We want our own 200 W AC servo motor for people who build small robot arms. They buy one for each joint, bolt it to a gearbox that may be oily, and run it from our existing 200 V three-phase drive, which gives 2.1 A continuous and 6.5 A peak. Ratings: 3000 rpm rated, 5000 rpm top, 0.637 N m rated and 1.91 N m peak, reversing all day in air up to 40 °C. The position must be absolute to 16 bits a turn. The turn count must survive power-off on a 3.6 V battery in the arm. No brake in this one.

It has to drop into the usual 60 mm mounting: square flange, four 5.5 mm holes on a 70 mm circle, tightened from the motor side, pilot 50 h7 and 3 mm high. The shaft is 14 h6, 30 mm out from the mounting face, with a 5 mm key and an M5 thread in the tip. It must take 245 N across, 5 mm in from the tip, and 74 N along. Behind the face we have 110 mm for the body, which may not be wider than the flange. On one side the lead exits, bends included, may rise 30 mm above it. Keep it under 1.3 kg and the rotor inertia under 0.13 × 10⁻⁴ kg m². I want 20,000 hours from the bearings at rated speed, and IP55 everywhere but the plugs. Short leads end in Mini Universal Mate-N-Lok plugs, 4-way for power and 9-way for the encoder. People will tug on them.

Plan on 50,000 a year at a factory cost of about 70 euros, so tooling is fine where it saves money per motor. We have our own winding, machining, press and moulding lines and a board shop. Our suppliers cover castings, forgings, extrusions, sintered parts, rubber, sheet metal, magnets and the usual catalogue parts.

# The design

**What the ratings ask of a 60 mm body**

200 W at 3000 rpm (314 rad/s) is 0.637 N m, and the drive's 2.1 A must make it. The side load is the hard mechanical case. With bearing centres 7.5 and 59 mm behind the mounting face, 245 N acting 25 mm in front of it gives 245 × 32.5 / 51.5 = 155 N on the rear bearing and 400 N on the front one.

**Rotor inside, coils on single teeth**

An outer rotor gives torque a longer lever. But a steel cup of 54 mm outside, 3 mm wall and 29 mm length weighs 109 g and has 0.71 × 10⁻⁴ kg m², five times the limit before any magnet. So the rotor goes inside.

With eight poles, a distributed winding spans about 15 mm at each end of the stack. A coil on one tooth spans 4.4 mm, saves copper and length, and can be wound by a needle straight into the core. I take twelve teeth.

**Getting 0.637 N m from 2.1 A**

The core is 58 bonded sheets of 0.5 mm electrical steel, 54 mm outside, 25.5 mm bore and 29 mm long. Straight 4 mm teeth leave the slots open for the needle. Each tooth carries 66 turns of 0.45 mm wire, four coils in series per phase.

With about 1.33 T in a tooth of 4 × 29 mm, the flux is 0.154 mWb. Torque is 1.5 × 4 pole pairs × 264 turns × 0.154 mWb × 2.97 A (the peak of 2.1 A) = 0.72 N m. At 6.5 A I estimate 2.1 N m. With 60 turns a tooth it would be 0.66 N m at 2.1 A, of which iron loss and seal drag leave 0.63, just short of the rating.

The 66 turns lie nested in six layers, which leaves the needle a lane of 1.6 mm between the coils. At 5000 rpm, or 2094 rad/s electrical, a phase gives back 2094 × 264 × 0.154 mWb = 85 V at its peak, and the 200 V drive has 163 V.

Open slots would cog. Cogging repeats every 15°, so the magnets stand in two rows turned 7.5° against each other, which cancels its main part. The sixteen neodymium arcs are 2.9 mm thick, bonded on the shaft and wrapped in glass tape. At 5000 rpm an arc of 2.6 g pulls 7.7 N on about 103 mm² of adhesive, under 0.1 MPa. The free gap to the stator is 0.4 mm.

**Heat and grip**

At 2.2 ohm a phase, 3 × 2.1² × 2.2 = 29 W comes off cold copper, and more when hot. The wire runs at 13 A/mm², too much for windings in still air. Thermoset resin is therefore moulded round them, inside the frame, and leads the heat to the frame and flange.

The aluminium frame is shrunk on 0.09 mm tight. At 100 °C it has grown 0.048 mm more than the steel, so 0.04 mm remains. Counting only the 1.6 mm wall beside the tie-screw holes, that is 3.2 MPa on the core, or about 43 N m of grip at a friction of 0.1.

**Bearings that let the motor go together**

The front bearing is a 6202. A pull of 74 N and 25 N of spring preload on top of its 400 N count as 0.56 × 400 + 2 × 99 = 422 N. With its catalogue 7650 N, (7650 / 422)³ million turns at 3000 rpm is about 33,000 hours. The rear one is a 608: its 22 mm ring passes the 25.5 mm stator bore, so the rotor can carry both bearings before the stator goes over it. A 6000, 26 mm outside, would not pass. At 155 N and 3300 N it lasts longer than the front one.

A wave washer preloads the rear ring with about 25 N. That cannot hold 74 N of thrust, so a steel plate clamps the front outer ring. A push goes through a circlip and that ring into the plate; a pull goes into the bracket's shoulder.

The shaft is C45. Its bending moment peaks at the front bearing, at 245 × 32.5 = 7960 N mm. Even on the 14.3 mm root of the circlip groove that would be only 28 MPa, or 112 MPa with a notch factor of 4; C45 bears about 250 MPa in reversed bending.

**Reading the angle without a second set of bearings**

A complete encoder with its own bearings and coupling would fit behind the motor, but the cost aim rules it out. Instead a 30 mm glass disc sits on a hub on the shaft's end, and a cast base on the rear bracket carries the light source and board. Tracks of 256, 255 and 240 lines give the absolute position; each of the 256 lines is divided by 256, which makes 65,536 steps.

A picked shim sets the disc 0.5 mm from the mask. A small ring magnet and two latches count turns on the battery, at about 10 µA with the sleeping controller.

**Housing: constant section in the middle, castings at the ends**

A cast pot instead of the frame would need draft: 1.5° over 47.5 mm is 1.2 mm a side to turn away again. An extruded 6063 frame has parallel walls, and the corner flutes that let a key reach the flange screws come with the section. The brackets and encoder cover need bosses, pockets and webs, so they are die-cast A380, like the seal cover; 50,000 a year pays for the dies. Only fits, joint faces, holes and the O-ring's groove are machined. One PBT moulding insulates both ends of the stack.

**Leads that get tugged**

A steel saddle necks the 7 mm power lead to 6 mm and takes its pull into the frame. The phase cores are soldered to three pins behind it, under a moulded cap with a foam gasket. The earth core goes to its own screw inside the rear bracket. It has 10 mm of slack against 1 mm in the phase cores, so it parts last.

The encoder lead has a crimped hexagon ferrule, held in a zinc clamp on the cover. A lip seal faces the gearbox; at 5000 rpm its 14.9 mm land runs at 3.9 m/s. A floor of 1 mm in front of it would push the seal cover's crown 0.5 mm past the pilot. So a lip 0.5 mm thick and only 1.5 mm wide stops the seal, which stays 0.5 mm clear of the turning circlip. An O-ring seals the encoder cover and sealant the other metal joints.

**Order of assembly and service**

1. Wind the core, solder the connection board, shrink on the frame and mould the resin.
2. Put the rotor with its bearings in the front bracket and screw the holding plate from the front.
3. Screw the earth core into the loose rear bracket. Lower the stator over the rotor, add the bracket and pull all together with four M3 × 55 screws.
4. Fit the seal cover, which hides the plate screws.
5. Solder and seal the phase cores, then fit the saddle.
6. Fit the encoder base, shim, disc and board, then the cover, cap, clamp and plugs.

Four screws open the encoder. New bearings mean full dismantling and storing the encoder's offset again.

**Check against the brief**

- Rated and peak torque: to be tested. The estimates are 0.72 and 2.1 N m with magnets at 100 °C, without end leakage, iron loss or seal drag. Iron loss and seal drag of about 5 W each take 10 / 314 = 0.03 N m and leave 0.69 of the rated torque, 0.05 more than needed. A winding trial must show that the needle can nest the 66 turns and still pass between the coils, and a torque test that end leakage leaves 0.637.
- 3000 rpm continuous, 5000 rpm top and constant reversing: to be tested, with the winding temperature at 40 °C.
- Side load and thrust: met; 112 MPa at the shaft's notch against about 250, and 74 / 3 = 25 N on each M2.5 plate screw.
- Bearing life: met on fatigue, about 33,000 hours against the 20,000 asked, at the front with side load and thrust together; grease life to be tested.
- Inertia: met at about 0.116 × 10⁻⁴ kg m² against 0.13: magnets 0.049, shaft 0.050, bearing rings 0.012, the rest 0.005.
- Mass: met, about 1.1 kg against 1.3: core 0.22, copper 0.09, shaft and magnets 0.18, housing 0.35, the rest about 0.25.
- Body length: met, 96.5 mm of 110. Width: met, 60 mm like the flange. Lead exits: missed. They are drawn about 24 mm high, but with bends of only 12 mm radius in the encoder lead and 8 mm in the power lead. At the usual four diameters the encoder lead rises 9 + 24 + 3 = 36 mm, over the 30 allowed. Its clamp must turn it level, and the power lead must run on forward.
- Shaft, plugs and flange: met, with a shaft 30 mm out, 14 h6 over its outer 24.5 mm and 14.9 mm thick behind that for the seal, 5 mm key and M5; 4 and 9 ways; four 5.5 mm holes on 70 mm and a pilot 50 h7 × 3 mm. The seal cover's crown ends level with the pilot, and the dome round it 0.2 mm lower.
- 16 bits absolute: met as resolution, 65,536 steps; missed as accuracy under full side load when hot (see below). Turn count on the battery: to be tested, once the latches and controller, not in the model yet, have their places on the board.
- IP55, gearbox oil at the lip seal and lead pull: to be tested.
- Cost: not costed; parts and labour must be summed against the 70 euros before tooling is ordered. The extruded frame, the encoder without bearings and the shared insulator serve it.

Weak spots still open: under full side load the hot bearings let the disc shift about 0.04 mm, which at 12.6 mm radius is 0.18° of error, far more than one step. Is 16-bit resolution enough for the buyer, or should a second sensor across the disc cancel the shift, at extra cost? The encoder board may reach 100 °C, so its chips and light source are 125 °C grades. Its JST GH socket and plug are rated to only 85 °C and must give way to a hotter grade.

There is no temperature sensor in the winding, so the drive must cut off on an overload curve, before the wire passes its class F limit of 155 °C and the winding can burn out. It needs 38 A² s above the square of 2.1 A, which is 1 s at 6.5 A; whether our drive can be set so is to be confirmed. In that second 3 × 6.5² × 3.2 ohm (hot) = 406 W warms the 91 g of copper by 12 K at most while the motor turns. Standing still, one phase can carry the crest of 9.2 A all the time: 9.2² × 3.2 = 271 W warms its 30 g by 24 K at most. The heating test, turning and standing still, must therefore find the hottest phase under 130 °C at 2.1 A, or the limits come down.

The second sensor is not in the model that follows. It waits for the buyer's answer, and its seat and light source across the disc would then have to be worked out. The changes to the lead exits and the board's connector, the turn counter's parts, the winding trial and the torque and heating tests hold up the motor's release.

design.py (build123d, millimetres) builds the pieces and their assembly, and ends with product, the parts list, where each made piece names the folder of its shop programs. Its other words: bodies: what moves as one, the first standing still; joins: how the copies of a body hold; joints: a tree, each at 0 in the pose drawn; flexible: thin and springy; cables: drawn only; order: each copy with the way it comes from, and how far; show: about six seconds of the product at work; part_of: the larger machine; in_place: wound, tied or threaded where it sits; yearly: how many are made in a year; spec: the ratings, loads, sizes and flows of such a product; drives: what moves each axis; tools: tool points with their payload. Part 1 of 3:

FILE: design.py
"""AC servo motor, 200 W, 3000 rpm, with a 60 mm flange and a 16-bit absolute encoder.

Pieces on the motor's axis are drawn with Z toward the encoder and Y up. A station (..._AT) is a distance behind the mounting face.
"""

from functools import cache
from math import cos, radians, sin, tan

from build123d import *


# Body
BODY, BODY_L = 60, 96.5
FLUTE_AT, FLUTE_R, SHOULDER_R = 19.5, 5.5, 3
FRAME_AT, REAR_AT, COVER_AT = 12, 59.5, 64
SHOULDER_HOLE = (26, 15.5)  # one screw in each shoulder
STOCK, DRAFT, CORE_DRAFT, CAST_R = 0.5, 1.5, 3, 0.8
LEAD_IN, SLIP = 0.4, 0.03
SPIGOT_PLAY = 0.02  # the mean of H7/h6; each spigot is finish-turned in one holding with its bearing seat
DOWEL_D, DOWEL_L, DOWEL_TIGHT, DOWEL_PLAY, DOWEL_DRILL = 2.5, 6, 0.02, 0.05, 2.3
CLEAR = {2: 2.4, 2.5: 2.9, 3: 3.4}
PITCH = {2: 0.4, 2.5: 0.45, 3: 0.5, 5: 0.8}

# Mounting face: 60 mm servo flange, PCD 70, pilot 50 h7
FLANGE_T, FLANGE_R, BOLT_CIRCLE, BOLT_D = 6, 5, 70, 5.5
PILOT_D, PILOT_H, PILOT_BORE, RECESS = 49.99, 3, 47.6, 0.5
FACE_SCREW_R, SEAL_SCREW_ANGLE = 21, 90
PLATE_SCREW_ANGLE, PLATE_SCREW_AT, PLATE_CBORE = 30, 3.2, 5
SPIGOT_H, SPIGOT_BORE = 2, 49.2
POCKET_R, POCKET_AT, RIB = (19.8, 24.1), 4, 4.6
SHOULDER_CORE, TIE_CORE = (4, 9.5), (2.6, 7.5)  # across and deep
TIE_TAP, SEAL_TAP = 7, 5

# Bearings 6202 and 608, the rear one small enough to pass the stator's bore: bore, outside, width, inner ring
FRONT_BEARING, REAR_BEARING = (15, 35, 11, 21.4), (8, 22, 7, 12.5)
FRONT_BEARING_AT, REAR_BEARING_AT = 2, 55.5
BALL = 0.15  # a ball's radius, as a share of outside less bore
JOURNAL_FIT, SEAT_FIT = 0.004, 0.01  # k5 on the shaft, H7 in the brackets; both bearings have C3 clearance
CLIP_T, CLIP_ROOT, CLIP_GROOVE, CLIP_MARGIN, CLIP_BAND = 1, 14.3, 1.1, 1.1, 2.2  # circlip DIN 471 15 x 1
PLATE_AT = FRONT_BEARING_AT + FRONT_BEARING[2]
PLATE_D, PLATE_T, LIP_D = 48.6, 2.5, 30
PLATE_NIP = 0.2  # the outer ring stands proud of its seat, so that the plate clamps it
WAVE_D, WAVE_BORE, WAVE_T, WAVE_GAP, WAVE_FREE = 21.5, 17, 0.25, 0.9, 1.75  # about 25 N of preload, once it has taken up the play of both bearings

# Seal cover and oil seal
SEAL_FLANGE_D, SEAL_FLANGE_T, DOME_D, DOME_H, DOME_R = 47.2, 1.2, 37, 3.3, 2
CROWN_D, CROWN_H, SEAL_HOLE, NOTCH_ANGLE, NOTCH_W = 30.6, 3.5, 20, 282, 2  # the crown ends level with the pilot; a short lip, 0.5 thick, stops the seal
SEAL_WASHER = (4, 2.1, 0.5)
SEAL_D, SEAL_W, SEAL_TIGHT, SEAL_SPIGOT, SEAL_FLOOR = 23, 3, 0.2, 1.2, -3
LAND_D = 14.9  # the seal's 15 h11, under the bearing's bore, so that the bearing passes without scoring it

# Shaft: 14 h6, keyway 5 P9 for a DIN 6885 key, M5 in its end
SHAFT_D, SHAFT_OUT, COLLAR_AT, LINE_AT, LINE_W, LINE_DEPTH = 13.995, 30, -5, -10, 0.5, 0.1
KEY, KEY_L, KEYWAY_W, KEYWAY_DEPTH, KEY_ANGLE, END_TAP = 5, 14, 4.97, 3, 210, 8
FRONT_NECK_D, STOP_D, STOP_W, CORE_D, REAR_NECK_D = 18.5, 21, 1.5, 18.5, 11.5
STUB_D, STUB_PLAY, STUB_AT, SHAFT_END, STUB_TAP = 6.5, 0.02, 63, 71.5, 6.5  # ground with the journals; it centres the encoder's hub
RELIEF_W, RELIEF_DEPTH = 1.1, 0.2

# Rotor and stator: 8 poles, 12 open slots
# With the magnets at 100 C: 0.72 N m at 2.1 A and 2.1 N m at 6.5 A. Two rows of arcs, a quarter slot apart, leave 2 % of ripple.
POLES, MAGNET_ROWS, ROW_TURN, MAGNET_D, MAGNET_ARC, WRAP_T = 8, 2, 7.5, 24.5, 43.5, 0.1
MAGNET_GLUE = 0.1  # elastic adhesive, 0.3 GPa, with spacer beads; the arcs stand apart, so that the warm shaft stretches no hoop
SLOTS, STATOR_D, STATOR_BORE = 12, 54, 25.5
SHRINK = 0.09  # the aluminium frame keeps 0.04 of it at 100 C
SHEET, SHEETS, STACK_AT = 0.5, 58, 21
STACK = SHEET * SHEETS
STACK_MID, STACK_END = STACK_AT + STACK / 2, STACK_AT + STACK
MAGNET_L = STACK / MAGNET_ROWS
TOOTH_W, YOKE_AT, PUNCH_R, PEG_R, PEG_D, PEG_L = 4, 24, 0.25, 25, 1.5, 2
LINER_T, LINER_FROM, LINER_OUT = 0.2, 12.9, 1
INSULATOR_D, SPOKE_FROM, SPOKE_H, RIM_H, STAND_W, STAND_H = 52.4, 13.1, 1.5, 2.8, 2.4, 4.5
WIRE_D, TURNS = 0.45, 66  # 0.513 over its enamel, in nested layers of 17, 16, 14, 10, 6 and 3; 2.2 ohm a phase
COIL_FROM, COIL_BUILD, NEEDLE_LANE = 14.2, 2.8, 1.6  # resin fills the lane between two phases
PIN, PIN_D, PIN_L, PIN_FOOT, PIN_TIGHT, PIN_HOLE = (25, 2.4), 0.8, 5, 1.1, 0.01, 1.05
LINK_AT, LINK_T, LINK_D, LINK_BORE = STACK_END + STAND_H, 1, 52.8, 36
TAB_PLAY, TAB_TOP, PHASE_X, PHASE_AT, PHASE_HOLE = 0.2, 29.2, (5.6, 2.2, -5.6), 27.7, 1.1
PHASE_BEND, PHASE_TAIL, PHASE_TOP = 0.8, 0.6, 33  # three angled pins for the power lead: they lie in solid resin, and leave it 2.5 or more from earthed metal
JOINT_D, JOINT_H, JOINT_SHIFT = 3, 4.2, 0.4  # epoxy over each pin and the core that is soldered along its front
RESIN_AT, RESIN_END, RESIN_BORE, RESIN_DRAFT, RESIN_STEP, RESIN_STEP_D = 15.8, 57.2, 25.55, 0.5, 54.8, 29.5
MANDREL_D = STATOR_BORE - 0.02  # the mould's mandrel bears on the teeth, so that no resin stands in the air gap

# Frame
LUG_AT, LUG_W, LUG_R, SEAM = 56.2, 13, 1.5, 0.3
FRONT_BORE = 53  # its step is the stack's stop
WINDOW_W, WINDOW_AT = 17, 53  # the connection board's tab keys the stator in it
LABEL, LABEL_AT, FILM = (33, 21), 26.5, 0.1

# Rear bracket
REAR_T = COVER_AT - REAR_AT
WEB_AT, BOSS_D, HUB_BOSS_D, HUB_BOSS_H, REAR_HOLE = 2, 27, 32, 1.8, 14
TIE_CBORE, TIE_HEAD = 6, 3.2
RING_H, GROOVE_AT, GROOVE_W, GROOVE_D, ORING = 3.1, 0.7, 1.3, 52.4, (52, 1)
BASE_SCREW_R, PAD_D, CAP_PAD_W, CAP_TAP = 20.4, 6, 23, 4.6
EARTH_ANGLE, EARTH_BOSS_H, EARTH_RING_D = 240, 1.6, 4.8  # the earth screw stands inside, far from the phases
EARTH_RUN_AT, EARTH_BEND, EARTH_LANE_R, EARTH_WAY_W, EARTH_NOTCH_W = 58.4, 5, 21.6, 2.2, 5  # its core passes the resin and the spigot, and runs round the bearing's boss
LUG_T, LOCK_T, LUG_NECK, LUG_BARREL, LUG_TURN = 0.5, 0.45, 3.4, 7.4, 10

# Encoder cover
COVER_L, COVER_FLUTE_AT, COVER_DRAFT, COVER_EDGE_R = BODY_L - COVER_AT, 20, 0.9, 1
SCREW_POCKET, SCREW_POCKET_R, SCREW_POCKET_DEPTH = (22.5, 11), 3, 5.5
COVER_WALL, COVER_CORE_DRAFT, COVER_SEAT, LEAD_HOLE = 2.2, 1.8, 3.3, 6.5
CLAMP_RIB_W, CLAMP_RIB_FOOT, CLAMP_RIB_AT, CLAMP_TAP = 6.6, 22.6, 3.9, 3.7

# Encoder
ENCODER_TURN = 180  # the socket lies across from the lead's hole, so that the cores are long enough to lay the cover aside
BASE_D, BASE_T, BASE_SKIRT, BASE_HOLE, BASE_DOWEL_ANGLE = 47.6, 4.2, 2, 13, 180
POST_R, POST_D, POST_H, POST_ANGLE, POST_TAP = 19.8, 5.8, 14.7, 30, 5.2
DOWEL_ANGLES, DOWEL_SEAT = (55, 210), 4.5  # unevenly spaced: the board goes on in one way only
GUARD_R, GUARD_H, GUARD_GAP = (15.3, 17.3), 11.8, 66
TRACK_R, LED_ANGLE, LED_BOSS_D, LED_BOSS_H, LED_SLOT, LED_SEAT = 12.6, 315, 9.6, 9.7, 6, 4.3
LED_D, LED_H, LED_FLANGE, LED_LEADS = 4.7, 5, (5.4, 0.3), (2.54, 0.45, 1.5)  # TO-46; its leads' pitch, diameter and cut length
MASK, MASK_CHAMFER, MASK_SEAT, MASK_PLAY, MASK_CORNER, MASK_LEAD_IN = (5.5, 6, 0.5), 1.2, 9.3, 0.1, 1.1, 0.2
LED_PAD_R, LED_PAD_ANGLE, LED_PAD_HOLE = 20.5, 3, 0.6
SHIM = (6, 3, 0.3)  # DIN 988, between the shaft's end and the hub's floor; picked from 0.1 to 0.5 to bring the disc 0.5 +-0.05 from the mask
HUB_AT, HUB_D, HUB_FLANGE_D, HUB_FLANGE_T, HUB_SPIGOT_D, HUB_TOP = 64.5, 11, 14.5, 1.2, 9.9, 76.5
HUB_FLOOR = SHAFT_END + SHIM[2]
DISC_AT, DISC_D, DISC_T = 74.3, 30, 1  # 0.5 from the mask; 0.9 from the sensor, more than the wave washer can give
DISC_BORE = 10.5  # centred optically on the hub's bore and bedded in elastic adhesive, 20 MPa at most, which takes up the spigot's growth
# The nonius bears the tracks 0.11 off the axis. Centring, the hub's play and run-out take 0.02, the hot bearings under 245 N another 0.04.
TRACK_LINES, TRACK_STEP, TRACK_W = (240, 256, 255), 1.1, 0.9  # from the inside out; each of the 256 lines is divided into 256 steps
TURN_MAGNET_D, TURN_MAGNET_BORE, TURN_MAGNET_T, TURN_SENSOR_R = 14, 10, 1, 6.6
BOARD_AT, BOARD_D, BOARD_T, BOARD_HOLE, BOARD_FLAT, BOARD_SCREW_HOLE = COVER_AT + POST_H, 46, 1.6, 8, 19, 2.2
SENSOR = (6, 7, 2.5)
SOCKET, SOCKET_AT, SOCKET_WAYS, SOCKET_PITCH = (12, 4.2, 4.2), 15, 7, 1.25  # JST GH

# Power lead cap
CAP_AT, CAP_W, CAP_L, CAP_H, CAP_TOP_W, CAP_SHOULDER = 45, 20.5, 19.5, 11.1, 12, 8.6
CAP_TOP_L, CAP_REAR_H, CAP_NOTCH, CAP_LEDGE, CAP_SCREW = 13.3, 7.8, (5.7, 14), 5.6, (8, 16.8)
CAP_DRAFT, CAP_EDGE_R, POWER_D, POWER_H, BUSH_D = 1, 0.4, 7, 5.2, 8
GASKET_T, GASKET_GAP, GASKET_LIP = 0.8, 0.55, 1
CAP_WALL, GASKET_WEB, FRONT_FOOT, FRONT_FOOT_AT, REAR_FOOT_W = 1.5, 3, (1.2, 1.3), 7, 4
GASKET_NOOK = (5.5, 17)  # for the earth core: its width and its end
BUSH_TIGHT, BUSH_BORE, BUSH_SINK, CRADLE_H = 0.25, 6.6, 0.1, 4.3
SADDLE_AT, SADDLE_W, SADDLE_L, SADDLE_T, SADDLE_BEND, SADDLE_SCREW, SADDLE_HOLE = 49, 3.8, 16.2, 0.8, 0.4, 6.2, 2.2
SADDLE_BORE = 6  # it necks the lead's jacket by 1 mm
LEAD_H = GASKET_GAP + POWER_H
CORE_WIRE_D, CORE_SPOT, SIGNAL_WIRE_D = 1.6, 0.85, 1

# Encoder lead clamp
CLAMP_AT, CLAMP, CLAMP_R, CLAMP_HOLE, CLAMP_BEVEL = 70.3, (24, 10.5, 9), 2, 7.4, 1
CLAMP_SCREW, CLAMP_LEDGE, CLAMP_POCKET, COLLAR_H, SIGNAL_D = 9.5, 5.6, 5.8, 1.5, 6
CLAMP_BUSH_H, CLAMP_SQUEEZE, CLAMP_HOLE_DRAFT, CLAMP_CORE_DRAFT = 4, 0.8, 10, 2.3
FERRULE_AF, FERRULE_BORE, FERRULE_L, FERRULE_PLAY = 8, 5.4, 2.5, 0.1  # as crimped

# Plugs: AMP Mini Universal Mate-N-Lok
PLUG_PITCH, PLUG_L, PLUG_BODY_L, PLUG_WALL, SILO, CAVITY_D = 4.14, 23.7, 14.3, 0.8, 3.8, 3
POWER_PLUG, SIGNAL_PLUG = Pos(45.1, -20.1, 18.6) * Rot(Z=-79) * Rot(Y=40), Pos(86.2, -2.7, 9.2) * Rot(Z=9.5) * Rot(Y=3) * Rot(X=12)
LATCH_W, LATCH_CHEEK, PLUG_RIB = 4, 0.7, (0.6, 0.3)
CONTACT_AT, TAG = 4, (13, 6)


def polar(r, angle):
    return r * cos(radians(angle)), r * sin(radians(angle))


def quartered(x, y):
    return [(x, y), (-y, x), (-x, -y), (y, -x)]


def slope(length, angle):
    return length * tan(radians(angle))


TIE_HOLES = quartered(*SHOULDER_HOLE)
COVER_HOLES = quartered(-SHOULDER_HOLE[0], SHOULDER_HOLE[1])
BOLT_HOLES = [polar(BOLT_CIRCLE / 2, 45 + 90 * k) for k in range(4)]
SEAL_HOLES = [polar(FACE_SCREW_R, SEAL_SCREW_ANGLE + 120 * k) for k in range(3)]
PLATE_HOLES = [polar(FACE_SCREW_R, PLATE_SCREW_ANGLE + 120 * k) for k in range(3)]
BASE_HOLES = [polar(BASE_SCREW_R, 120 * k) for k in range(3)]
POSTS = [polar(POST_R, POST_ANGLE + 120 * k) for k in range(3)]
DOWEL_POSTS = [polar(POST_R, angle) for angle in DOWEL_ANGLES]
BASE_DOWEL = polar(BASE_SCREW_R, BASE_DOWEL_ANGLE)
BRACKET_HOLES = [polar(BASE_SCREW_R, ENCODER_TURN + 120 * k) for k in range(3)]
BRACKET_DOWEL = polar(BASE_SCREW_R, ENCODER_TURN + BASE_DOWEL_ANGLE)
PEGS = [polar(PEG_R, 120 * k) for k in range(3)]
LED = polar(TRACK_R, LED_ANGLE)
LED_PADS = [polar(LED_PAD_R, LED_ANGLE + side * LED_PAD_ANGLE) for side in (1, -1)]
SLOT_ANGLE = 360 / SLOTS
FRONT_SPIGOT_D, REAR_SPIGOT_D = FRONT_BORE - SPIGOT_PLAY, STATOR_D - SHRINK - SPIGOT_PLAY
PINS = [tuple(Vector(PIN[0], side * PIN[1]).rotate(Axis.Z, SLOT_ANGLE * k))[:2] for k in range(SLOTS) for side in (-1, 1)]
PHASE_PADS = [(x, PHASE_AT) for x in PHASE_X]
PHASE_PIN_AT, JACKET_AT = LINK_AT + LINK_T + PHASE_BEND, SADDLE_AT + SADDLE_W / 2 + 0.5
CORE_SPOTS = [(u * CORE_SPOT, BODY / 2 + LEAD_H + v * CORE_SPOT) for u, v in ((1, 1), (1, -1), (-1, -1), (-1, 1))]  # U, V, W and earth, where they leave the jacket
EARTH_X, EARTH_HOLE, EARTH_AT = CORE_SPOTS[3][0], polar(BASE_SCREW_R, EARTH_ANGLE), REAR_AT + WEB_AT - EARTH_BOSS_H
MAGNET_PLACES = [(STACK_AT + MAGNET_L * row, KEY_ANGLE + ROW_TURN * row + 360 / POLES * k) for row in range(MAGNET_ROWS) for k in range(POLES)]  # station and angle
SADDLE_SCREWS = [(side * SADDLE_SCREW, 0) for side in (1, -1)]
CAP_SCREWS = [(side * CAP_SCREW[0], CAP_SCREW[1]) for side in (1, -1)]
CLAMP_SCREWS = [(side * CLAMP_SCREW, 0) for side in (1, -1)]
CAP_SEAT = Plane((0, BODY / 2, CAP_AT + CAP_SCREW[1] - REAR_AT), x_dir=(1, 0, 0), z_dir=(0, 1, 0))
SADDLE_SEAT = Plane((0, BODY / 2, SADDLE_AT - FRAME_AT), x_dir=(1, 0, 0), z_dir=(0, 1, 0))
CLAMP_SEAT = Plane((0, BODY / 2 - slope(CLAMP_AT - COVER_AT, COVER_DRAFT), CLAMP_AT - COVER_AT), x_dir=(-1, 0, 0), z_dir=(0, *polar(1, COVER_DRAFT)))


def level(z):
    return Plane.XY.offset(z)


def section(*points):
    """Half of a round piece's section, from (radius, z) corners; a third number rounds that corner."""
    with BuildSketch(Plane.XZ) as half:
        Polygon(*[p[:2] for p in points], align=None)
        for p in points:
            if len(p) > 2:
                fillet(half.vertices().sort_by_distance((p[0], p[1], 0))[0], p[2])
    return half.sketch


def fluted(z, flute_at=FLUTE_AT):
    """The body's outline: a square with a flute in each corner, for the flange bolts and their key."""
    with BuildSketch(level(z)) as outline:
        Rectangle(BODY, BODY)
        with GridLocations(2 * flute_at + BODY / 2, 2 * flute_at + BODY / 2, 2, 2):
            RectangleRounded(BODY / 2, BODY / 2, FLUTE_R, mode=Mode.SUBTRACT)
        fillet([v for v in outline.vertices() if max(abs(v.X), abs(v.Y)) > BODY / 2 - 0.01], SHOULDER_R)
    return outline.sketch


def circles(plane, places, d):
    with BuildSketch(plane) as spots:
        with Locations(*places):
            Circle(d / 2)
    return spots.sketch


def drafted(sketch, amount, angle):
    """The sketch drawn out along Z, its walls leaning inward by angle."""
    bodies = []
    for face in sketch.faces():
        prism = Solid.extrude(face, (0, 0, amount))
        walls = [f for f in prism.faces() if abs(f.normal_at().Z) < 0.5]
        bodies.append(prism.draft(walls, Plane(face.center(), z_dir=(0, 0, amount)), angle))
    return bodies


def bosses(plane, places, d, height):
    """Cast bosses that stand on the plane, drafted, with a fillet at the root."""
    with BuildPart() as boss:
        revolve(section((0, -0.2), (d / 2 + CAST_R, -0.2), (d / 2 + CAST_R, 0), (d / 2, 0, 0.7 * CAST_R), (d / 2 - slope(height, CORE_DRAFT), height), (0, height)), Axis.Z)
    return [plane.location * Pos(*p) * boss.part for p in places]


def core_pins(plane, places, d, depth):
    """Cast holes into the plane, drafted, with a round floor."""
    with BuildPart() as pin:
        revolve(section((0, 0), (d / 2, 0), (d / 2 - slope(depth, CORE_DRAFT), -depth, 0.7 * CAST_R), (0, -depth)), Axis.Z)
    return [plane.location * Pos(*p) * pin.part for p in places]


def tap_drill_depth(d, depth):
    return depth + 2 * PITCH[d]


def tapped(plane, places, d, depth):
    """Blind tapped holes into the plane: the thread, the tap drill under it and the drill's point."""
    core, deep = (d - PITCH[d]) / 2, tap_drill_depth(d, depth)
    with BuildPart() as hole:
        revolve(section((0, 0), (d / 2, 0), (d / 2, -depth), (core, -depth), (core, -deep), (0, -deep - slope(core, 31))), Axis.Z)
    return [plane.location * Pos(*p) * hole.part for p in places]


# ---------------------------------------------------------------- housing


@cache
def front_bracket_casting():
    face, top, bore = PLATE_AT - PLATE_NIP + STOCK, FRAME_AT + SPIGOT_H + STOCK, FRONT_BEARING[1] / 2 - 0.35
    pilot, spigot, nose, floor = PILOT_D / 2 + STOCK, FRONT_BORE / 2 + STOCK, -PILOT_H - STOCK, FRONT_BEARING_AT + STOCK
    with BuildPart() as cores:  # pockets between six screw bosses
        with BuildSketch(level(face)) as pockets:
            Circle(POCKET_R[1])
            Circle(POCKET_R[0], mode=Mode.SUBTRACT)
            with PolarLocations(FACE_SCREW_R, 6, PLATE_SCREW_ANGLE):
                Rectangle(2 * RIB, RIB, mode=Mode.SUBTRACT)
            fillet(pockets.vertices(), 1.6)
        extrude(amount=POCKET_AT - face, taper=CORE_DRAFT)
        fillet(cores.edges().group_by(Axis.Z)[0], CAST_R)
    with BuildPart() as casting:
        with BuildSketch(level(FLANGE_T)):
            RectangleRounded(BODY, BODY, FLANGE_R)
        extrude(amount=-FLANGE_T - STOCK, taper=DRAFT)
        add(drafted(fluted(FLANGE_T), FRAME_AT - FLANGE_T + STOCK, DRAFT))
        Hole(spigot + 1)
        revolve(section((PILOT_BORE / 2 - 0.3, nose), (pilot - 0.1, nose), (pilot + 0.1, -STOCK, CAST_R), (spigot + 1.5, -STOCK), (spigot + 1.5, FRAME_AT + STOCK),
                        (spigot + 0.1, FRAME_AT + STOCK, CAST_R), (spigot - 0.1, top), (SPIGOT_BORE / 2 - 0.3, top), (SPIGOT_BORE / 2 - 0.4, face), (bore, face),
                        (bore - slope(FRONT_BEARING[2], CORE_DRAFT), floor, CAST_R), (LIP_D / 2 - 0.4, floor), (LIP_D / 2 - 0.6, RECESS - STOCK),
                        (PILOT_BORE / 2 - 0.6, RECESS - STOCK, CAST_R)), Axis.Z)
        add(cores.part, mode=Mode.SUBTRACT)
        for places, d, depth in ((COVER_HOLES, *SHOULDER_CORE), (TIE_HOLES, *TIE_CORE)):  # cored shoulders
            add(core_pins(level(FRAME_AT + STOCK), places, d, depth), mode=Mode.SUBTRACT)
    return casting.part


def make_front_bracket():
    pilot, spigot, seat, top = PILOT_D / 2, FRONT_SPIGOT_D / 2, (FRONT_BEARING[1] + SEAT_FIT) / 2, FRAME_AT + SPIGOT_H
    face = PLATE_AT - PLATE_NIP
    with BuildPart() as bracket:
        add(front_bracket_casting())
        revolve(section((BODY, 0), (pilot, 0), (pilot, -PILOT_H + 0.3), (pilot - 0.3, -PILOT_H), (PILOT_BORE / 2 + 0.3, -PILOT_H), (PILOT_BORE / 2, -PILOT_H + 0.3),
                        (PILOT_BORE / 2, RECESS), (LIP_D / 2, RECESS), (LIP_D / 2, FRONT_BEARING_AT), (seat, FRONT_BEARING_AT), (seat, face - LEAD_IN),
                        (seat + LEAD_IN, face), (SPIGOT_BORE / 2, face), (SPIGOT_BORE / 2, top), (spigot - LEAD_IN, top), (spigot, top - LEAD_IN),
                        (spigot, FRAME_AT), (BODY, FRAME_AT)), Axis.Z, mode=Mode.INTERSECT)
        extrude(circles(Plane.XY, BOLT_HOLES, BOLT_D), amount=FLANGE_T, mode=Mode.SUBTRACT)
        with Locations(*[Pos(*p, RECESS) * Rot(X=180) for p in PLATE_HOLES]):
            CounterBoreHole(CLEAR[2.5] / 2, PLATE_CBORE / 2, PLATE_SCREW_AT - RECESS)
        add(tapped(Plane((0, 0, RECESS), x_dir=(-1, 0, 0), z_dir=(0, 0, -1)), SEAL_HOLES, 2, SEAL_TAP), mode=Mode.SUBTRACT)
        add(tapped(level(FRAME_AT), TIE_HOLES, 3, TIE_TAP), mode=Mode.SUBTRACT)
    return bracket.part


def frame_notch(plane, width, start):
    """A notch that is open to the frame's rear end."""
    with BuildSketch(plane) as notch:
        with Locations((0, start - FRAME_AT)):
            RectangleRounded(width, REAR_AT - start + 2 * LUG_R, LUG_R, align=(Align.CENTER, Align.MIN))
    return notch.sketch


def make_frame():
    length, bore, front, stop = REAR_AT - FRAME_AT, (STATOR_D - SHRINK) / 2, FRONT_BORE / 2, STACK_AT - FRAME_AT
    with BuildPart() as frame:
        extrude(fluted(0), amount=length)
        chamfer(frame.faces().sort_by(Axis.Z)[0].edges(), SEAM)
        revolve(section((0, 0), (front + LEAD_IN, 0), (front, LEAD_IN), (front, stop), (bore, stop), (bore, length - LEAD_IN), (bore + LEAD_IN, length), (0, length)),
                Axis.Z, mode=Mode.SUBTRACT)
        extrude(circles(SADDLE_SEAT, SADDLE_SCREWS, 2), amount=-BODY / 8, mode=Mode.SUBTRACT)  # tapped M2
        extrude(circles(Plane.XY, TIE_HOLES, CLEAR[3]), amount=length, mode=Mode.SUBTRACT)
        extrude(frame_notch(Plane.YZ, LUG_W, LUG_AT), amount=BODY, both=True, mode=Mode.SUBTRACT)
        extrude(frame_notch(Plane.XZ, WINDOW_W, WINDOW_AT), amount=-BODY, mode=Mode.SUBTRACT)  # way for the power lead
    return frame.part


@cache
def rear_bracket_casting():
    face, nose, floor = REAR_T + STOCK, REAR_BEARING_AT - REAR_AT - STOCK, REAR_BEARING_AT + REAR_BEARING[2] + WAVE_GAP - REAR_AT - STOCK
    bore, rim, spigot, ring, hub = REAR_BEARING[1] / 2 - STOCK / 2, SPIGOT_BORE / 2, STATOR_D / 2 + STOCK, face + RING_H, face + HUB_BOSS_H
    with BuildPart() as casting:
        add(drafted(fluted(face), -REAR_T - 2 * STOCK, DRAFT + 0.5))
        Hole(spigot + 1)
        revolve(section((bore, nose), (BOSS_D / 2, nose), (BOSS_D / 2 + 0.4, WEB_AT, CAST_R), (rim - 0.3, WEB_AT, CAST_R), (rim + 0.3, -SPIGOT_H - STOCK),
                        (spigot - 0.1, -SPIGOT_H - STOCK), (spigot + 0.1, -STOCK, CAST_R), (spigot + 1.5, -STOCK), (spigot + 1.5, face), (spigot + 0.1, face, CAST_R),
                        (spigot - 0.1, ring), (rim - 0.4, ring), (rim - 0.7, face, CAST_R), (HUB_BOSS_D / 2 + 0.6, face, CAST_R), (HUB_BOSS_D / 2 + 0.4, hub),
                        (REAR_HOLE / 2 - 0.7, hub), (REAR_HOLE / 2 - 0.3, floor), (bore - slope(floor - nose, CORE_DRAFT + 0.5), floor, CAST_R)), Axis.Z)
        for places, height in ((BRACKET_HOLES, WEB_AT), ([EARTH_HOLE], EARTH_BOSS_H)):
            add(bosses(Plane((0, 0, WEB_AT), x_dir=(1, 0, 0), z_dir=(0, 0, -1)), [(x, -y) for x, y in places], PAD_D, height))
        with BuildSketch(level(-SPIGOT_H - STOCK), mode=Mode.PRIVATE) as notch:  # the earth core's way through the spigot
            with Locations((EARTH_X, spigot + 1)):
                RectangleRounded(EARTH_NOTCH_W, 2 * EARTH_NOTCH_W, CAST_R, align=(Align.CENTER, Align.MAX))
        add(drafted(notch.sketch, SPIGOT_H + STOCK, 2 * CORE_DRAFT), mode=Mode.SUBTRACT)
        with BuildSketch(level(face)):  # stock for a level seat under the lead cap
            with Locations((0, BODY / 2 + STOCK)):
                RectangleRounded(CAP_PAD_W, 4 * STOCK, CAST_R, align=(Align.CENTER, Align.MAX))
        extrude(amount=-REAR_T - 2 * STOCK, taper=DRAFT + 0.5)
    return casting.part


def make_rear_bracket():
    nose, floor = REAR_BEARING_AT - REAR_AT, REAR_BEARING_AT + REAR_BEARING[2] + WAVE_GAP - REAR_AT
    spigot, ring, seat, hub = REAR_SPIGOT_D / 2, STATOR_D / 2 - SLIP, (REAR_BEARING[1] + SEAT_FIT) / 2, HUB_BOSS_D / 2 - SLIP
    groove, ring_top, hub_top, inside = REAR_T + GROOVE_AT, REAR_T + RING_H, REAR_T + HUB_BOSS_H, SPIGOT_BORE / 2
    with BuildPart() as bracket:
        add(rear_bracket_casting())
        revolve(section((BODY, 0), (spigot, 0), (spigot, LEAD_IN - SPIGOT_H), (spigot - LEAD_IN, -SPIGOT_H), (POST_R, -SPIGOT_H), (POST_R, nose), (seat + LEAD_IN, nose),
                        (seat, nose + LEAD_IN), (seat, floor), (REAR_HOLE / 2, floor), (REAR_HOLE / 2, hub_top), (hub, hub_top),
                        (hub, REAR_T), (inside, REAR_T), (inside, ring_top), (ring - 0.3, ring_top), (ring, ring_top - 0.3), (ring, groove + GROOVE_W),
                        (GROOVE_D / 2, groove + GROOVE_W), (GROOVE_D / 2, groove), (ring, groove), (ring, REAR_T), (BODY, REAR_T)), Axis.Z, mode=Mode.INTERSECT)
        with Locations(*[(*p, REAR_T) for p in TIE_HOLES]):
            CounterBoreHole(CLEAR[3] / 2, TIE_CBORE / 2, TIE_HEAD, REAR_T)
        extrude(circles(Plane.XY, COVER_HOLES, 3), amount=REAR_T, mode=Mode.SUBTRACT)
        extrude(circles(Plane.XY, [*BRACKET_HOLES, EARTH_HOLE], 2.5), amount=REAR_T, mode=Mode.SUBTRACT)
        extrude(circles(Plane.XY, [BRACKET_DOWEL], DOWEL_D - DOWEL_TIGHT), amount=REAR_T, mode=Mode.SUBTRACT)
        split(bisect_by=CAP_SEAT, keep=Keep.BOTTOM)
        add(tapped(CAP_SEAT, [(side * CAP_SCREW[0], 0) for side in (1, -1)], 2, CAP_TAP), mode=Mode.SUBTRACT)
    return bracket.part


def screw_pockets(z, wall=0.0):
    """The four open pockets for the cover's screw heads; with a wall, the bosses under them."""
    with BuildSketch(level(z)) as pockets:
        with Locations(*quartered(-SCREW_POCKET[0] - BODY / 8, SCREW_POCKET[1] + BODY / 8)):
            RectangleRounded(BODY / 4 + 2 * wall, BODY / 4 + 2 * wall, SCREW_POCKET_R + wall)
    return pockets.sketch


@cache
def encoder_cover_casting():
    roof, ledge = COVER_L - COVER_WALL, COVER_L - SCREW_POCKET_DEPTH
    mouth = STATOR_D / 2 - STOCK / 2
    with BuildPart() as room:
        revolve(section((0, -STOCK), (mouth, -STOCK), (mouth - slope(roof, COVER_CORE_DRAFT), roof, 1.5), (0, roof)), Axis.Z)
        extrude(screw_pockets(roof, COVER_WALL), amount=ledge - COVER_WALL - roof, taper=CORE_DRAFT + 1, mode=Mode.SUBTRACT)
        with BuildSketch(level(roof)):  # ribs that keep the clamp's threads blind
            with Locations(*[(x, CLAMP_RIB_FOOT) for x, _ in CLAMP_SCREWS]):
                RectangleRounded(CLAMP_RIB_W, 2 * CLAMP_RIB_W, 2, align=(Align.CENTER, Align.MIN))
        extrude(amount=CLAMP_RIB_AT - roof, taper=COVER_CORE_DRAFT, mode=Mode.SUBTRACT)
    with BuildPart() as casting:
        add(drafted(fluted(-STOCK, COVER_FLUTE_AT), COVER_L + STOCK, COVER_DRAFT))
        fillet(casting.faces().sort_by(Axis.Z)[-1].edges(), COVER_EDGE_R)
        extrude(screw_pockets(COVER_L), amount=-SCREW_POCKET_DEPTH, taper=CORE_DRAFT, mode=Mode.SUBTRACT)
        add(room.part, mode=Mode.SUBTRACT)
    return casting.part


def make_encoder_cover():
    seat = STATOR_D / 2
    with BuildPart() as cover:
        add(encoder_cover_casting())
        revolve(section((0, -1), (BODY, -1), (BODY, 0), (seat + LEAD_IN, 0), (seat, LEAD_IN), (seat, COVER_SEAT), (0, COVER_SEAT)), Axis.Z, mode=Mode.SUBTRACT)
        extrude(circles(Plane.XY, COVER_HOLES, CLEAR[3]), amount=COVER_L, mode=Mode.SUBTRACT)
        extrude(circles(CLAMP_SEAT.offset(1), [(0, 0)], LEAD_HOLE), amount=-9, mode=Mode.SUBTRACT)
        add(tapped(CLAMP_SEAT, CLAMP_SCREWS, 2.5, CLAMP_TAP), mode=Mode.SUBTRACT)
    return cover.part


@cache
def seal_cover_casting():
    rim, top, floor = SEAL_FLANGE_D / 2, SEAL_SPIGOT + STOCK, SEAL_FLOOR + STOCK
    with BuildPart() as casting:
        revolve(section((SEAL_HOLE / 2 - 0.5, -CROWN_H), (CROWN_D / 2 - 0.1, -CROWN_H), (CROWN_D / 2, -DOME_H), (DOME_D / 2 - 0.2, -DOME_H, DOME_R), (DOME_D / 2, -SEAL_FLANGE_T),
                        (rim - 0.1, -SEAL_FLANGE_T), (rim, STOCK), (LIP_D / 2 + 0.5, STOCK, CAST_R), (LIP_D / 2 + 0.4, top), (SEAL_D / 2 - 0.3, top),
                        (SEAL_D / 2 - 0.7, floor, CAST_R), (SEAL_HOLE / 2 - 0.3, floor)), Axis.Z)
        with BuildSketch(level(-SEAL_FLANGE_T)):  # notch for prising it out
            with PolarLocations(rim, 1, NOTCH_ANGLE):
                RectangleRounded(1.5 * NOTCH_W, NOTCH_W, 0.6)
        extrude(amount=SEAL_FLANGE_T + STOCK, taper=2 * CORE_DRAFT, mode=Mode.SUBTRACT)
    return casting.part


def make_seal_cover():
    spigot, seat, floor = LIP_D / 2 - SLIP, SEAL_D / 2, SEAL_FLOOR
    with BuildPart() as cover:
        add(seal_cover_casting())
        revolve(section((0, -CROWN_H), (SEAL_HOLE / 2, -CROWN_H), (SEAL_HOLE / 2, floor), (seat, floor), (seat, SEAL_SPIGOT - LEAD_IN), (seat + LEAD_IN, SEAL_SPIGOT),
                        (spigot - 0.3, SEAL_SPIGOT), (spigot, SEAL_SPIGOT - 0.3), (spigot, 0), (BODY, 0), (BODY, SEAL_W), (0, SEAL_W)), Axis.Z, mode=Mode.SUBTRACT)
        extrude(circles(Plane.XY, SEAL_HOLES, CLEAR[2]), amount=-SEAL_FLANGE_T, mode=Mode.SUBTRACT)
    return cover.part


def make_holding_plate():
    with BuildPart() as plate:
        with BuildSketch():
            Circle(PLATE_D / 2)
            Circle(LIP_D / 2, mode=Mode.SUBTRACT)
            with Locations(*PLATE_HOLES):
                Circle(2.5 / 2, mode=Mode.SUBTRACT)
        extrude(amount=PLATE_T)
    return plate.part


# ---------------------------------------------------------------- rotor


FRONT_JOURNAL, REAR_JOURNAL = (FRONT_BEARING[0] + JOURNAL_FIT) / 2, (REAR_BEARING[0] + JOURNAL_FIT) / 2
JOURNAL_AT, STUB_R = FRONT_BEARING_AT - CLIP_GROOVE - CLIP_MARGIN, (STUB_D - STUB_PLAY) / 2


def shaft_outline():
    """(radius, station) from the tip to the encoder end, without its grooves."""
    tip, land, core = SHAFT_D / 2, LAND_D / 2, CORE_D / 2
    return [(tip - 0.5, -SHAFT_OUT), (tip, 0.5 - SHAFT_OUT), (tip, COLLAR_AT - 0.5), (land, COLLAR_AT + 0.5), (land, JOURNAL_AT - 0.2), (FRONT_JOURNAL, JOURNAL_AT),
            (FRONT_JOURNAL, PLATE_AT), (FRONT_NECK_D / 2, PLATE_AT), (FRONT_NECK_D / 2, STACK_AT - STOP_W), (STOP_D / 2, STACK_AT - STOP_W), (STOP_D / 2, STACK_AT),
            (core, STACK_AT), (core, STACK_END - LEAD_IN), (core - LEAD_IN, STACK_END), (REAR_NECK_D / 2, STACK_END), (REAR_NECK_D / 2, REAR_BEARING_AT),
            (REAR_JOURNAL, REAR_BEARING_AT), (REAR_JOURNAL, STUB_AT - LEAD_IN), (REAR_JOURNAL - LEAD_IN, STUB_AT), (STUB_R, STUB_AT), (STUB_R, SHAFT_END - 0.3),
            (STUB_R - 0.3, SHAFT_END)]


SHAFT_GROOVES = [(LINE_AT - LINE_W, LINE_W, SHAFT_D / 2 - LINE_DEPTH), (PLATE_AT - RELIEF_W, RELIEF_W, FRONT_BEARING[0] / 2 - RELIEF_DEPTH),
                 (REAR_BEARING_AT, RELIEF_W, REAR_BEARING[0] / 2 - RELIEF_DEPTH), (FRONT_BEARING_AT - CLIP_GROOVE, CLIP_GROOVE, CLIP_ROOT / 2),
                 (STUB_AT, RELIEF_W, STUB_R - RELIEF_DEPTH)]  # station, width, radius at the root
CENTRES = {5: 6.2, 3: 3.8}  # 60 degree centres at the mouths of the end threads


def make_shaft():
    with BuildPart() as shaft:
        revolve(section((0, -SHAFT_OUT), *shaft_outline(), (0, SHAFT_END)), Axis.Z)
        for at, width, root in SHAFT_GROOVES:
            revolve(section((root, at), (root + 1, at), (root + 1, at + width), (root, at + width)), Axis.Z, mode=Mode.SUBTRACT)
        with BuildSketch(Plane.YZ.offset(SHAFT_D / 2 - KEYWAY_DEPTH)):
            with Locations((0, -SHAFT_OUT)):
                SlotCenterToCenter(2 * KEY_L, KEYWAY_W, rotation=90)
        extrude(amount=KEY, mode=Mode.SUBTRACT)
        for end, d, depth in ((Plane((0, 0, -SHAFT_OUT), z_dir=(0, 0, -1)), 5, END_TAP), (level(SHAFT_END), 3, STUB_TAP)):
            add(tapped(end, [(0, 0)], d, depth), mode=Mode.SUBTRACT)
            with Locations(end):
                Cone(0, CENTRES[d] / 2, slope(CENTRES[d] / 2, 60), align=(Align.CENTER, Align.CENTER, Align.MAX), mode=Mode.SUBTRACT)
    return shaft.part


def make_key():
    with BuildPart() as key:
        Box(KEY, KEY, KEY_L, align=(Align.MIN, Align.CENTER, Align.MIN))
        chamfer(key.edges().filter_by(Axis.Z), 0.25)
    return key.part


def tube(outside, bore, length):
    with BuildPart() as ring:
        with BuildSketch():
            Circle(outside / 2)
            Circle(bore / 2, mode=Mode.SUBTRACT)
        extrude(amount=length)
    return ring.part


def make_magnet():  # one arc, oriented parallel to its middle; bonded in a comb and magnetised on the shaft, both clocked by the keyway
    inner, outer = CORE_D / 2 + MAGNET_GLUE, MAGNET_D / 2
    with BuildPart() as arc:
        revolve(section((inner, 0), (outer, 0), (outer, MAGNET_L), (inner, MAGNET_L)).rotate(Axis.Z, -MAGNET_ARC / 2), Axis.Z, MAGNET_ARC)
    return arc.part


def make_circlip():
    root = CLIP_ROOT / 2
    with BuildPart() as clip:
        with BuildSketch():
            with Locations((-0.45, 0)):
                Circle(root + CLIP_BAND - 0.45)
            with Locations((root + 1.4, 0)):
                RectangleRounded(4, 7.6, 1.5)
            Circle(root, mode=Mode.SUBTRACT)
            Rectangle(CLIP_ROOT, 1.2, align=(Align.MIN, Align.CENTER), mode=Mode.SUBTRACT)
            with Locations(*[(root + 1.6, side * 2.2) for side in (1, -1)]):
                Circle(0.85, mode=Mode.SUBTRACT)
        extrude(amount=CLIP_T)
    return clip.part


def make_magnet_wrap():
    return tube(MAGNET_D + 2 * WRAP_T, MAGNET_D, STACK)


def make_inner_ring(bore, outside, width, shoulder):
    with BuildPart() as ring:
        add(tube(shoulder, bore, width))
        with Locations((0, 0, width / 2)):
            Torus((bore + outside) / 4, BALL * (outside - bore) + 0.02, mode=Mode.SUBTRACT)
    return ring.part


def make_outer_ring(bore, outside, width, shoulder):  # with its shields, and its row of balls as one ring
    rim, land, lip = outside / 2, (bore + outside - shoulder) / 2, shoulder / 2 + 0.2
    side = [(lip, 0.9), (lip, 0.4), (land, 0.4), (land, 0), (rim - 0.3, 0), (rim, 0.3)]
    with BuildPart() as ring:
        revolve(section((land, 0.9), *side, *[(r, width - z) for r, z in side[::-1]], (land, width - 0.9)), Axis.Z)
        with Locations((0, 0, width / 2)):
            Torus((bore + outside) / 4, BALL * (outside - bore))
    return ring.part


def make_wave_washer():  # three waves, drawn further than they sit
    rise = (WAVE_FREE - WAVE_T) / 2
    rims = [Edge.make_spline([(*polar(d / 2, a), rise * (1 + cos(radians(3 * a)))) for a in range(0, 360, 15)], periodic=True) for d in (WAVE_BORE, WAVE_D)]
    with BuildPart() as washer:
        add(Solid.extrude(Face.make_surface_from_curves(*rims), (0, 0, WAVE_T)))
    return washer.part


def make_oil_seal():  # open toward +Z; it is fitted with that side, and so its lip, toward the reducer's oil
    lip, rim = FRONT_BEARING[0] / 2, (SEAL_D + SEAL_TIGHT) / 2
    with BuildPart() as seal:
        revolve(section((lip + 0.7, 0), (rim - 0.3, 0), (rim, 0.3), (rim, SEAL_W), (rim - 1.1, SEAL_W), (rim - 1.1, 0.9), (lip + 1.6, 0.9), (lip + 1.3, 1.7), (lip + 1.6, 2.6),
                        (lip + 0.5, 2.6), (lip - 0.2, 2.1), (lip + 0.7, 1)), Axis.Z)
    return seal.part


# ---------------------------------------------------------------- stator


def around_slots(shape):
    return [Rot(Z=SLOT_ANGLE * k) * shape for k in range(SLOTS)]


def slot_corners(start, lining=0.0):
    """The slot between the first two teeth, from start outward, less a lining."""
    half, floor = TOOTH_W / 2 + lining, YOKE_AT - lining
    flank = [(start, half), (floor, half)]
    return [*flank, (floor, slope(floor, SLOT_ANGLE / 2)), *[tuple(Vector(x, -y).rotate(Axis.Z, SLOT_ANGLE))[:2] for x, y in flank[::-1]]]


def slot_punch():
    return [(*corner, r) for corner, r in zip(slot_corners(STATOR_BORE / 2 - 1.5), (PUNCH_R, PUNCH_R, 1, PUNCH_R, PUNCH_R))]


def rounded(corners):
    with BuildSketch() as outline:
        Polygon(*[c[:2] for c in corners], align=None)
        for r in {c[2] for c in corners}:
            fillet([outline.vertices().sort_by_distance((*c[:2], 0))[0] for c in corners if c[2] == r], r)
    return outline.sketch


def make_stator_lamination():
    with BuildPart() as lamination:
        add(tube(STATOR_D, STATOR_BORE, SHEET))
        add(around_slots(extrude(rounded(slot_punch()), amount=SHEET, dir=(0, 0, 1), mode=Mode.PRIVATE)), mode=Mode.SUBTRACT)
        extrude(circles(Plane.XY, PEGS, PEG_D + 0.1), amount=SHEET, mode=Mode.SUBTRACT)
    return lamination.part


def make_slot_liner():
    """One folded sheet lines both flanks and the floor, and laps the end insulators."""
    with BuildPart() as liner:
        with BuildSketch():
            Polygon(*slot_corners(LINER_FROM), *slot_corners(LINER_FROM, LINER_T)[::-1], align=None)
            add(rounded(slot_punch()), mode=Mode.INTERSECT)
        extrude(amount=STACK / 2 + LINER_OUT, both=True)
    return liner.part


@cache
def insulator_body():
    """A rim with a spoke on each tooth. A lug keeps the turns off the bore; a stand keeps them off the rim, and carries the board."""
    with BuildPart() as tooth:
        with BuildSketch(Plane.YZ.offset(SPOKE_FROM)) as spoke:
            Rectangle(TOOTH_W, SPOKE_H, align=(Align.CENTER, Align.MIN))
            fillet(spoke.vertices().group_by(Axis.Y)[-1], SPOKE_H - LINER_OUT)
        extrude(amount=PEG_R - SPOKE_FROM)
        with Locations((SPOKE_FROM, 0)):
            Box(COIL_FROM - SPOKE_FROM, TOOTH_W, RIM_H, align=(Align.MIN, Align.CENTER, Align.MIN))
        with Locations((YOKE_AT, 0)):
            Box(SPOKE_H, STAND_W, STAND_H, align=(Align.MIN, Align.CENTER, Align.MIN))
    with BuildPart() as body:
        with BuildSketch():
            Circle(INSULATOR_D / 2)
            RegularPolygon(YOKE_AT, SLOTS, major_radius=False, rotation=SLOT_ANGLE / 2, mode=Mode.SUBTRACT)
        extrude(amount=RIM_H)
        add(around_slots(tooth.part))
    return body.part

def make_end_insulator():
    with BuildPart() as insulator:
        add(insulator_body())
        extrude(circles(Plane.XY, PEGS, PEG_D), amount=-PEG_L, taper=CORE_DRAFT)
        extrude(circles(level(PIN_FOOT), PINS, PIN_D - PIN_TIGHT), amount=RIM_H, mode=Mode.SUBTRACT)
    return insulator.part


def make_pin(d, length, chamfer_size):
    with BuildPart() as pin:
        Cylinder(d / 2, length, align=(Align.CENTER, Align.CENTER, Align.MIN))
        chamfer(pin.edges().filter_by(GeomType.CIRCLE), chamfer_size)
    return pin.part


def make_phase_pin():
    """From the middle of its hole, on the board's rear face."""
    with BuildPart() as pin:
        with BuildLine() as path:
            FilletPolyline((0, 0, -LINK_T - PHASE_TAIL), (0, 0, PHASE_BEND), (0, PHASE_TOP - PHASE_AT, PHASE_BEND), radius=PHASE_BEND)
        sweep(circles(level(-LINK_T - PHASE_TAIL), [(0, 0)], PIN_D), path.line)
        chamfer(pin.faces().filter_by(GeomType.PLANE).edges(), 0.2)
    return pin.part


def make_joint_seal():  # dispensed over the finished joint; the core and the solder in it are not drawn
    with BuildPart() as seal:
        revolve(section((0, 0), (JOINT_D / 2, 0), (JOINT_D / 2, JOINT_H, 0.4 * JOINT_D), (0, JOINT_H)), Axis.Z)
        extrude(circles(Plane.XY, [(0, JOINT_SHIFT)], PIN_D), amount=PHASE_TOP - BODY / 2, mode=Mode.SUBTRACT)
    return seal.part


SPOOL = (TOOTH_W + 2 * LINER_T, STACK + 2 * SPOKE_H)
COIL_TO = YOKE_AT - LINER_T
LANE = NEEDLE_LANE / 2 / cos(radians(SLOT_ANGLE / 2))
COIL_KNEE = (COIL_BUILD + LANE + SPOOL[0] / 2) / tan(radians(SLOT_ANGLE / 2))


def round_tooth(x, build):
    with BuildSketch(Plane.YZ.offset(x)) as turn:
        RectangleRounded(SPOOL[0] + 2 * build, SPOOL[1] + 2 * build, SPOKE_H - LINER_OUT + build)
    return turn.sketch


@cache
def coil_body(end):
    """The turns lie as thick as the needle's lane allows."""
    with BuildPart() as body:
        loft([round_tooth(COIL_FROM, slope(COIL_FROM, SLOT_ANGLE / 2) - LANE - SPOOL[0] / 2), round_tooth(COIL_KNEE, COIL_BUILD), round_tooth(end, COIL_BUILD)], ruled=True)
    return body.part


def coil_ends():
    """Both ends of the wire are led to their pins and wrapped on them."""
    ends, wrap_at = [(PIN[0], side * PIN[1]) for side in (1, -1)], STACK / 2 + RIM_H
    with BuildPart() as wraps:
        extrude(circles(level(wrap_at), ends, PIN_D + 2 * WIRE_D), amount=2.5 * WIRE_D)
        extrude(circles(Plane.YZ.offset(COIL_TO - WIRE_D), [(y, wrap_at + WIRE_D) for _, y in ends], WIRE_D), amount=PIN[0] - COIL_TO + WIRE_D)
    return wraps.part


def make_coil():  # its turns are drawn as one solid
    with BuildPart() as coil:
        add(coil_body(COIL_TO))
        extrude(round_tooth(COIL_FROM, 0), amount=COIL_TO - COIL_FROM, mode=Mode.SUBTRACT)
        add(coil_ends())
        extrude(circles(level(STACK / 2), PINS[:2], PIN_D), amount=PIN_FOOT + PIN_L, mode=Mode.SUBTRACT)
    return coil.part


@cache
def link_outline():
    with BuildSketch() as outline:
        Circle(LINK_D / 2)
        Rectangle(WINDOW_W - TAB_PLAY, TAB_TOP, align=(Align.CENTER, Align.MIN))
        fillet([v for v in outline.vertices() if v.Y > LINK_BORE / 2], 0.8)
        Circle(LINK_BORE / 2, mode=Mode.SUBTRACT)
    return outline.sketch


def make_connection_board():
    with BuildPart() as board:
        extrude(link_outline(), amount=LINK_T)
        extrude(circles(Plane.XY, PINS, PIN_HOLE), amount=LINK_T, mode=Mode.SUBTRACT)
        extrude(circles(Plane.XY, PHASE_PADS, PHASE_HOLE), amount=LINK_T, mode=Mode.SUBTRACT)
    return board.part


def resin_mandrel():
    """(radius, station) of the resin's bore between the teeth: drafted both ways from the front insulator, and widened behind for the rear bearing's boss."""
    bore, waist = RESIN_BORE / 2, STACK_AT - RIM_H
    return [(bore + 0.1, RESIN_AT), (bore, waist), (bore + slope(RESIN_STEP - waist, RESIN_DRAFT), RESIN_STEP), (RESIN_STEP_D / 2, RESIN_STEP), (RESIN_STEP_D / 2 + 0.1, RESIN_END)]


def earth_way():
    """A groove across the resin in the lead window, open to the rear."""
    half, spread = EARTH_WAY_W / 2, slope(REAR_AT - RESIN_END, CORE_DRAFT)
    groove = section((-half, RESIN_END, CAST_R), (half, RESIN_END, CAST_R), (half + spread, REAR_AT), (-half - spread, REAR_AT))
    return extrude(Pos(EARTH_X, BODY / 2) * groove, amount=BODY / 2 - YOKE_AT, dir=(0, -1, 0), mode=Mode.PRIVATE)


def resin_room():
    """What the frame and the mould enclose, by stations."""
    length, bore, front = REAR_AT - FRAME_AT, (STATOR_D - SHRINK) / 2, FRONT_BORE / 2
    with BuildPart() as lugs:
        extrude(frame_notch(Plane.YZ, LUG_W, LUG_AT), amount=BODY / 2, both=True)
        extrude(frame_notch(Plane.XZ, WINDOW_W, WINDOW_AT), amount=-BODY / 2)
        split(bisect_by=level(length), keep=Keep.BOTTOM)
        revolve(section((0, 0), (bore, 0), (bore, length - LEAD_IN), (bore + LEAD_IN, length), (0, length)), Axis.Z, mode=Mode.SUBTRACT)
    with BuildPart() as room:
        revolve(section((front, RESIN_AT), (front, STACK_AT), (bore, STACK_AT), (bore, RESIN_END), *resin_mandrel()[::-1]), Axis.Z)
        with Locations((0, 0, FRAME_AT)):
            add(lugs.part)
        add(earth_way(), mode=Mode.SUBTRACT)
    return room.part


@cache
def wound_core(bore=STATOR_BORE):
    """All that the resin is moulded round, by stations. The thin films of resin in its gaps are left out"""
    phase_pin = make_phase_pin()
    with BuildPart() as tooth:
        add(coil_body(YOKE_AT + 0.1))
        add(coil_ends())
        with Locations((YOKE_AT + 0.1, 0, STACK / 2)):  # between the end turns and the board
            Box(YOKE_AT - LINK_BORE / 2 - 0.1, SPOOL[0] + 1.3 * COIL_BUILD, STAND_H, align=(Align.MAX, Align.CENTER, Align.MIN))
        with BuildSketch():  # the tooth's tip, which lies on the floor of a groove in the mandrel
            Rectangle(COIL_FROM, SPOOL[0], align=(Align.MIN, Align.CENTER))
            Circle(bore / 2, mode=Mode.SUBTRACT)
        extrude(amount=STACK / 2 + RIM_H, both=True)
        with Locations((YOKE_AT, 0)):
            Box(SPOKE_H, STAND_W, STACK + 2 * STAND_H, align=(Align.MIN, Align.CENTER, Align.CENTER))
    with BuildPart() as core:
        with BuildSketch(level(STACK_MID)):
            Circle(STATOR_D / 2)
            RegularPolygon(COIL_TO, SLOTS, major_radius=False, rotation=SLOT_ANGLE / 2, mode=Mode.SUBTRACT)
        extrude(amount=STACK / 2 + RIM_H, both=True)
        with Locations((0, 0, STACK_MID)):
            add(around_slots(tooth.part))
        extrude(circles(level(STACK_END + PIN_FOOT), PINS, PIN_D), amount=PIN_L)
        extrude(level(LINK_AT) * link_outline(), amount=LINK_T)
        with Locations(*[(*pad, LINK_AT + LINK_T) for pad in PHASE_PADS]):
            add(phase_pin)
    return core.part


@cache
def make_stator_resin():
    """Moulded in the frame round the winding and the board, so that only the three phase pins stand out; it keys into the frame's notches."""
    with BuildPart() as resin:
        add(resin_room())
        add(wound_core(), mode=Mode.SUBTRACT)
    return resin.part


# ---------------------------------------------------------------- encoder


def hub_outline():
    seat, top, spigot = DISC_AT - HUB_AT, HUB_TOP - HUB_AT, HUB_SPIGOT_D / 2
    return [(HUB_D / 2 - 0.3, 0), (HUB_D / 2, 0.3), (HUB_D / 2, seat - HUB_FLANGE_T), (HUB_FLANGE_D / 2, seat - HUB_FLANGE_T), (HUB_FLANGE_D / 2, seat),
            (spigot, seat), (spigot, top - 0.2), (spigot - 0.2, top)]


def hub_bore():
    """A sliding fit on the shaft's stub, and a floor that the screw draws onto the shim."""
    bore, floor = STUB_D / 2, HUB_FLOOR - HUB_AT
    return [(bore + 0.3, 0), (bore, 0.3), (bore, floor), (CLEAR[3] / 2, floor)]


def make_encoder_hub():
    with BuildPart() as hub:
        revolve(section(*hub_outline(), (CLEAR[3] / 2, HUB_TOP - HUB_AT), *hub_bore()[::-1]), Axis.Z)
    return hub.part


def make_turn_magnet():  # two poles across its diameter; two latches on the board count its turns from the battery
    return tube(TURN_MAGNET_D, TURN_MAGNET_BORE, TURN_MAGNET_T)


def make_encoder_disc():
    with BuildPart() as disc:
        add(tube(DISC_D, DISC_BORE, DISC_T))
        with BuildSketch(level(DISC_T)):  # one line is drawn for four
            for k, lines in enumerate(TRACK_LINES):
                with PolarLocations(TRACK_R + (k - 1) * TRACK_STEP, lines // 4):
                    Rectangle(TRACK_W, 0.6)
        extrude(amount=-0.1, mode=Mode.SUBTRACT)
    return disc.part


@cache
def encoder_base_casting():
    rim = BASE_D / 2
    with BuildPart() as casting:
        revolve(section((HUB_BOSS_D / 2 - 0.3, -STOCK), (rim, -STOCK), (rim - 0.2, BASE_T), (BASE_HOLE / 2, BASE_T), (BASE_HOLE / 2 + 0.3, BASE_SKIRT - STOCK),
                        (HUB_BOSS_D / 2 - 0.6, BASE_SKIRT - STOCK, CAST_R)), Axis.Z)
        inner, outer, lean = *GUARD_R, slope(GUARD_H - BASE_T, CORE_DRAFT)
        guard = section((inner - 1, BASE_T - 1), (outer + 1, BASE_T - 1), (outer + 1, BASE_T), (outer, BASE_T, CAST_R), (outer - lean, GUARD_H), (inner + lean, GUARD_H),
                        (inner, BASE_T, CAST_R), (inner - 1, BASE_T))
        revolve(guard.rotate(Axis.Z, LED_ANGLE + GUARD_GAP / 2), Axis.Z, 360 - GUARD_GAP)
        for side in (1, -1):  # round ends
            add(bosses(level(BASE_T), [polar((inner + outer) / 2, LED_ANGLE + side * GUARD_GAP / 2)], outer - inner + 0.6, GUARD_H - BASE_T))
        add(bosses(level(BASE_T), [tuple(Vector(post).normalized() * (outer + 0.2))[:2] for post in POSTS + DOWEL_POSTS], POST_D - 1.6, GUARD_H - BASE_T))  # ribs from guard to post
        add(bosses(level(BASE_T), POSTS + DOWEL_POSTS, POST_D, POST_H + STOCK - BASE_T))
        add(bosses(level(BASE_T), [LED], LED_BOSS_D, LED_BOSS_H + STOCK - BASE_T))
    return casting.part
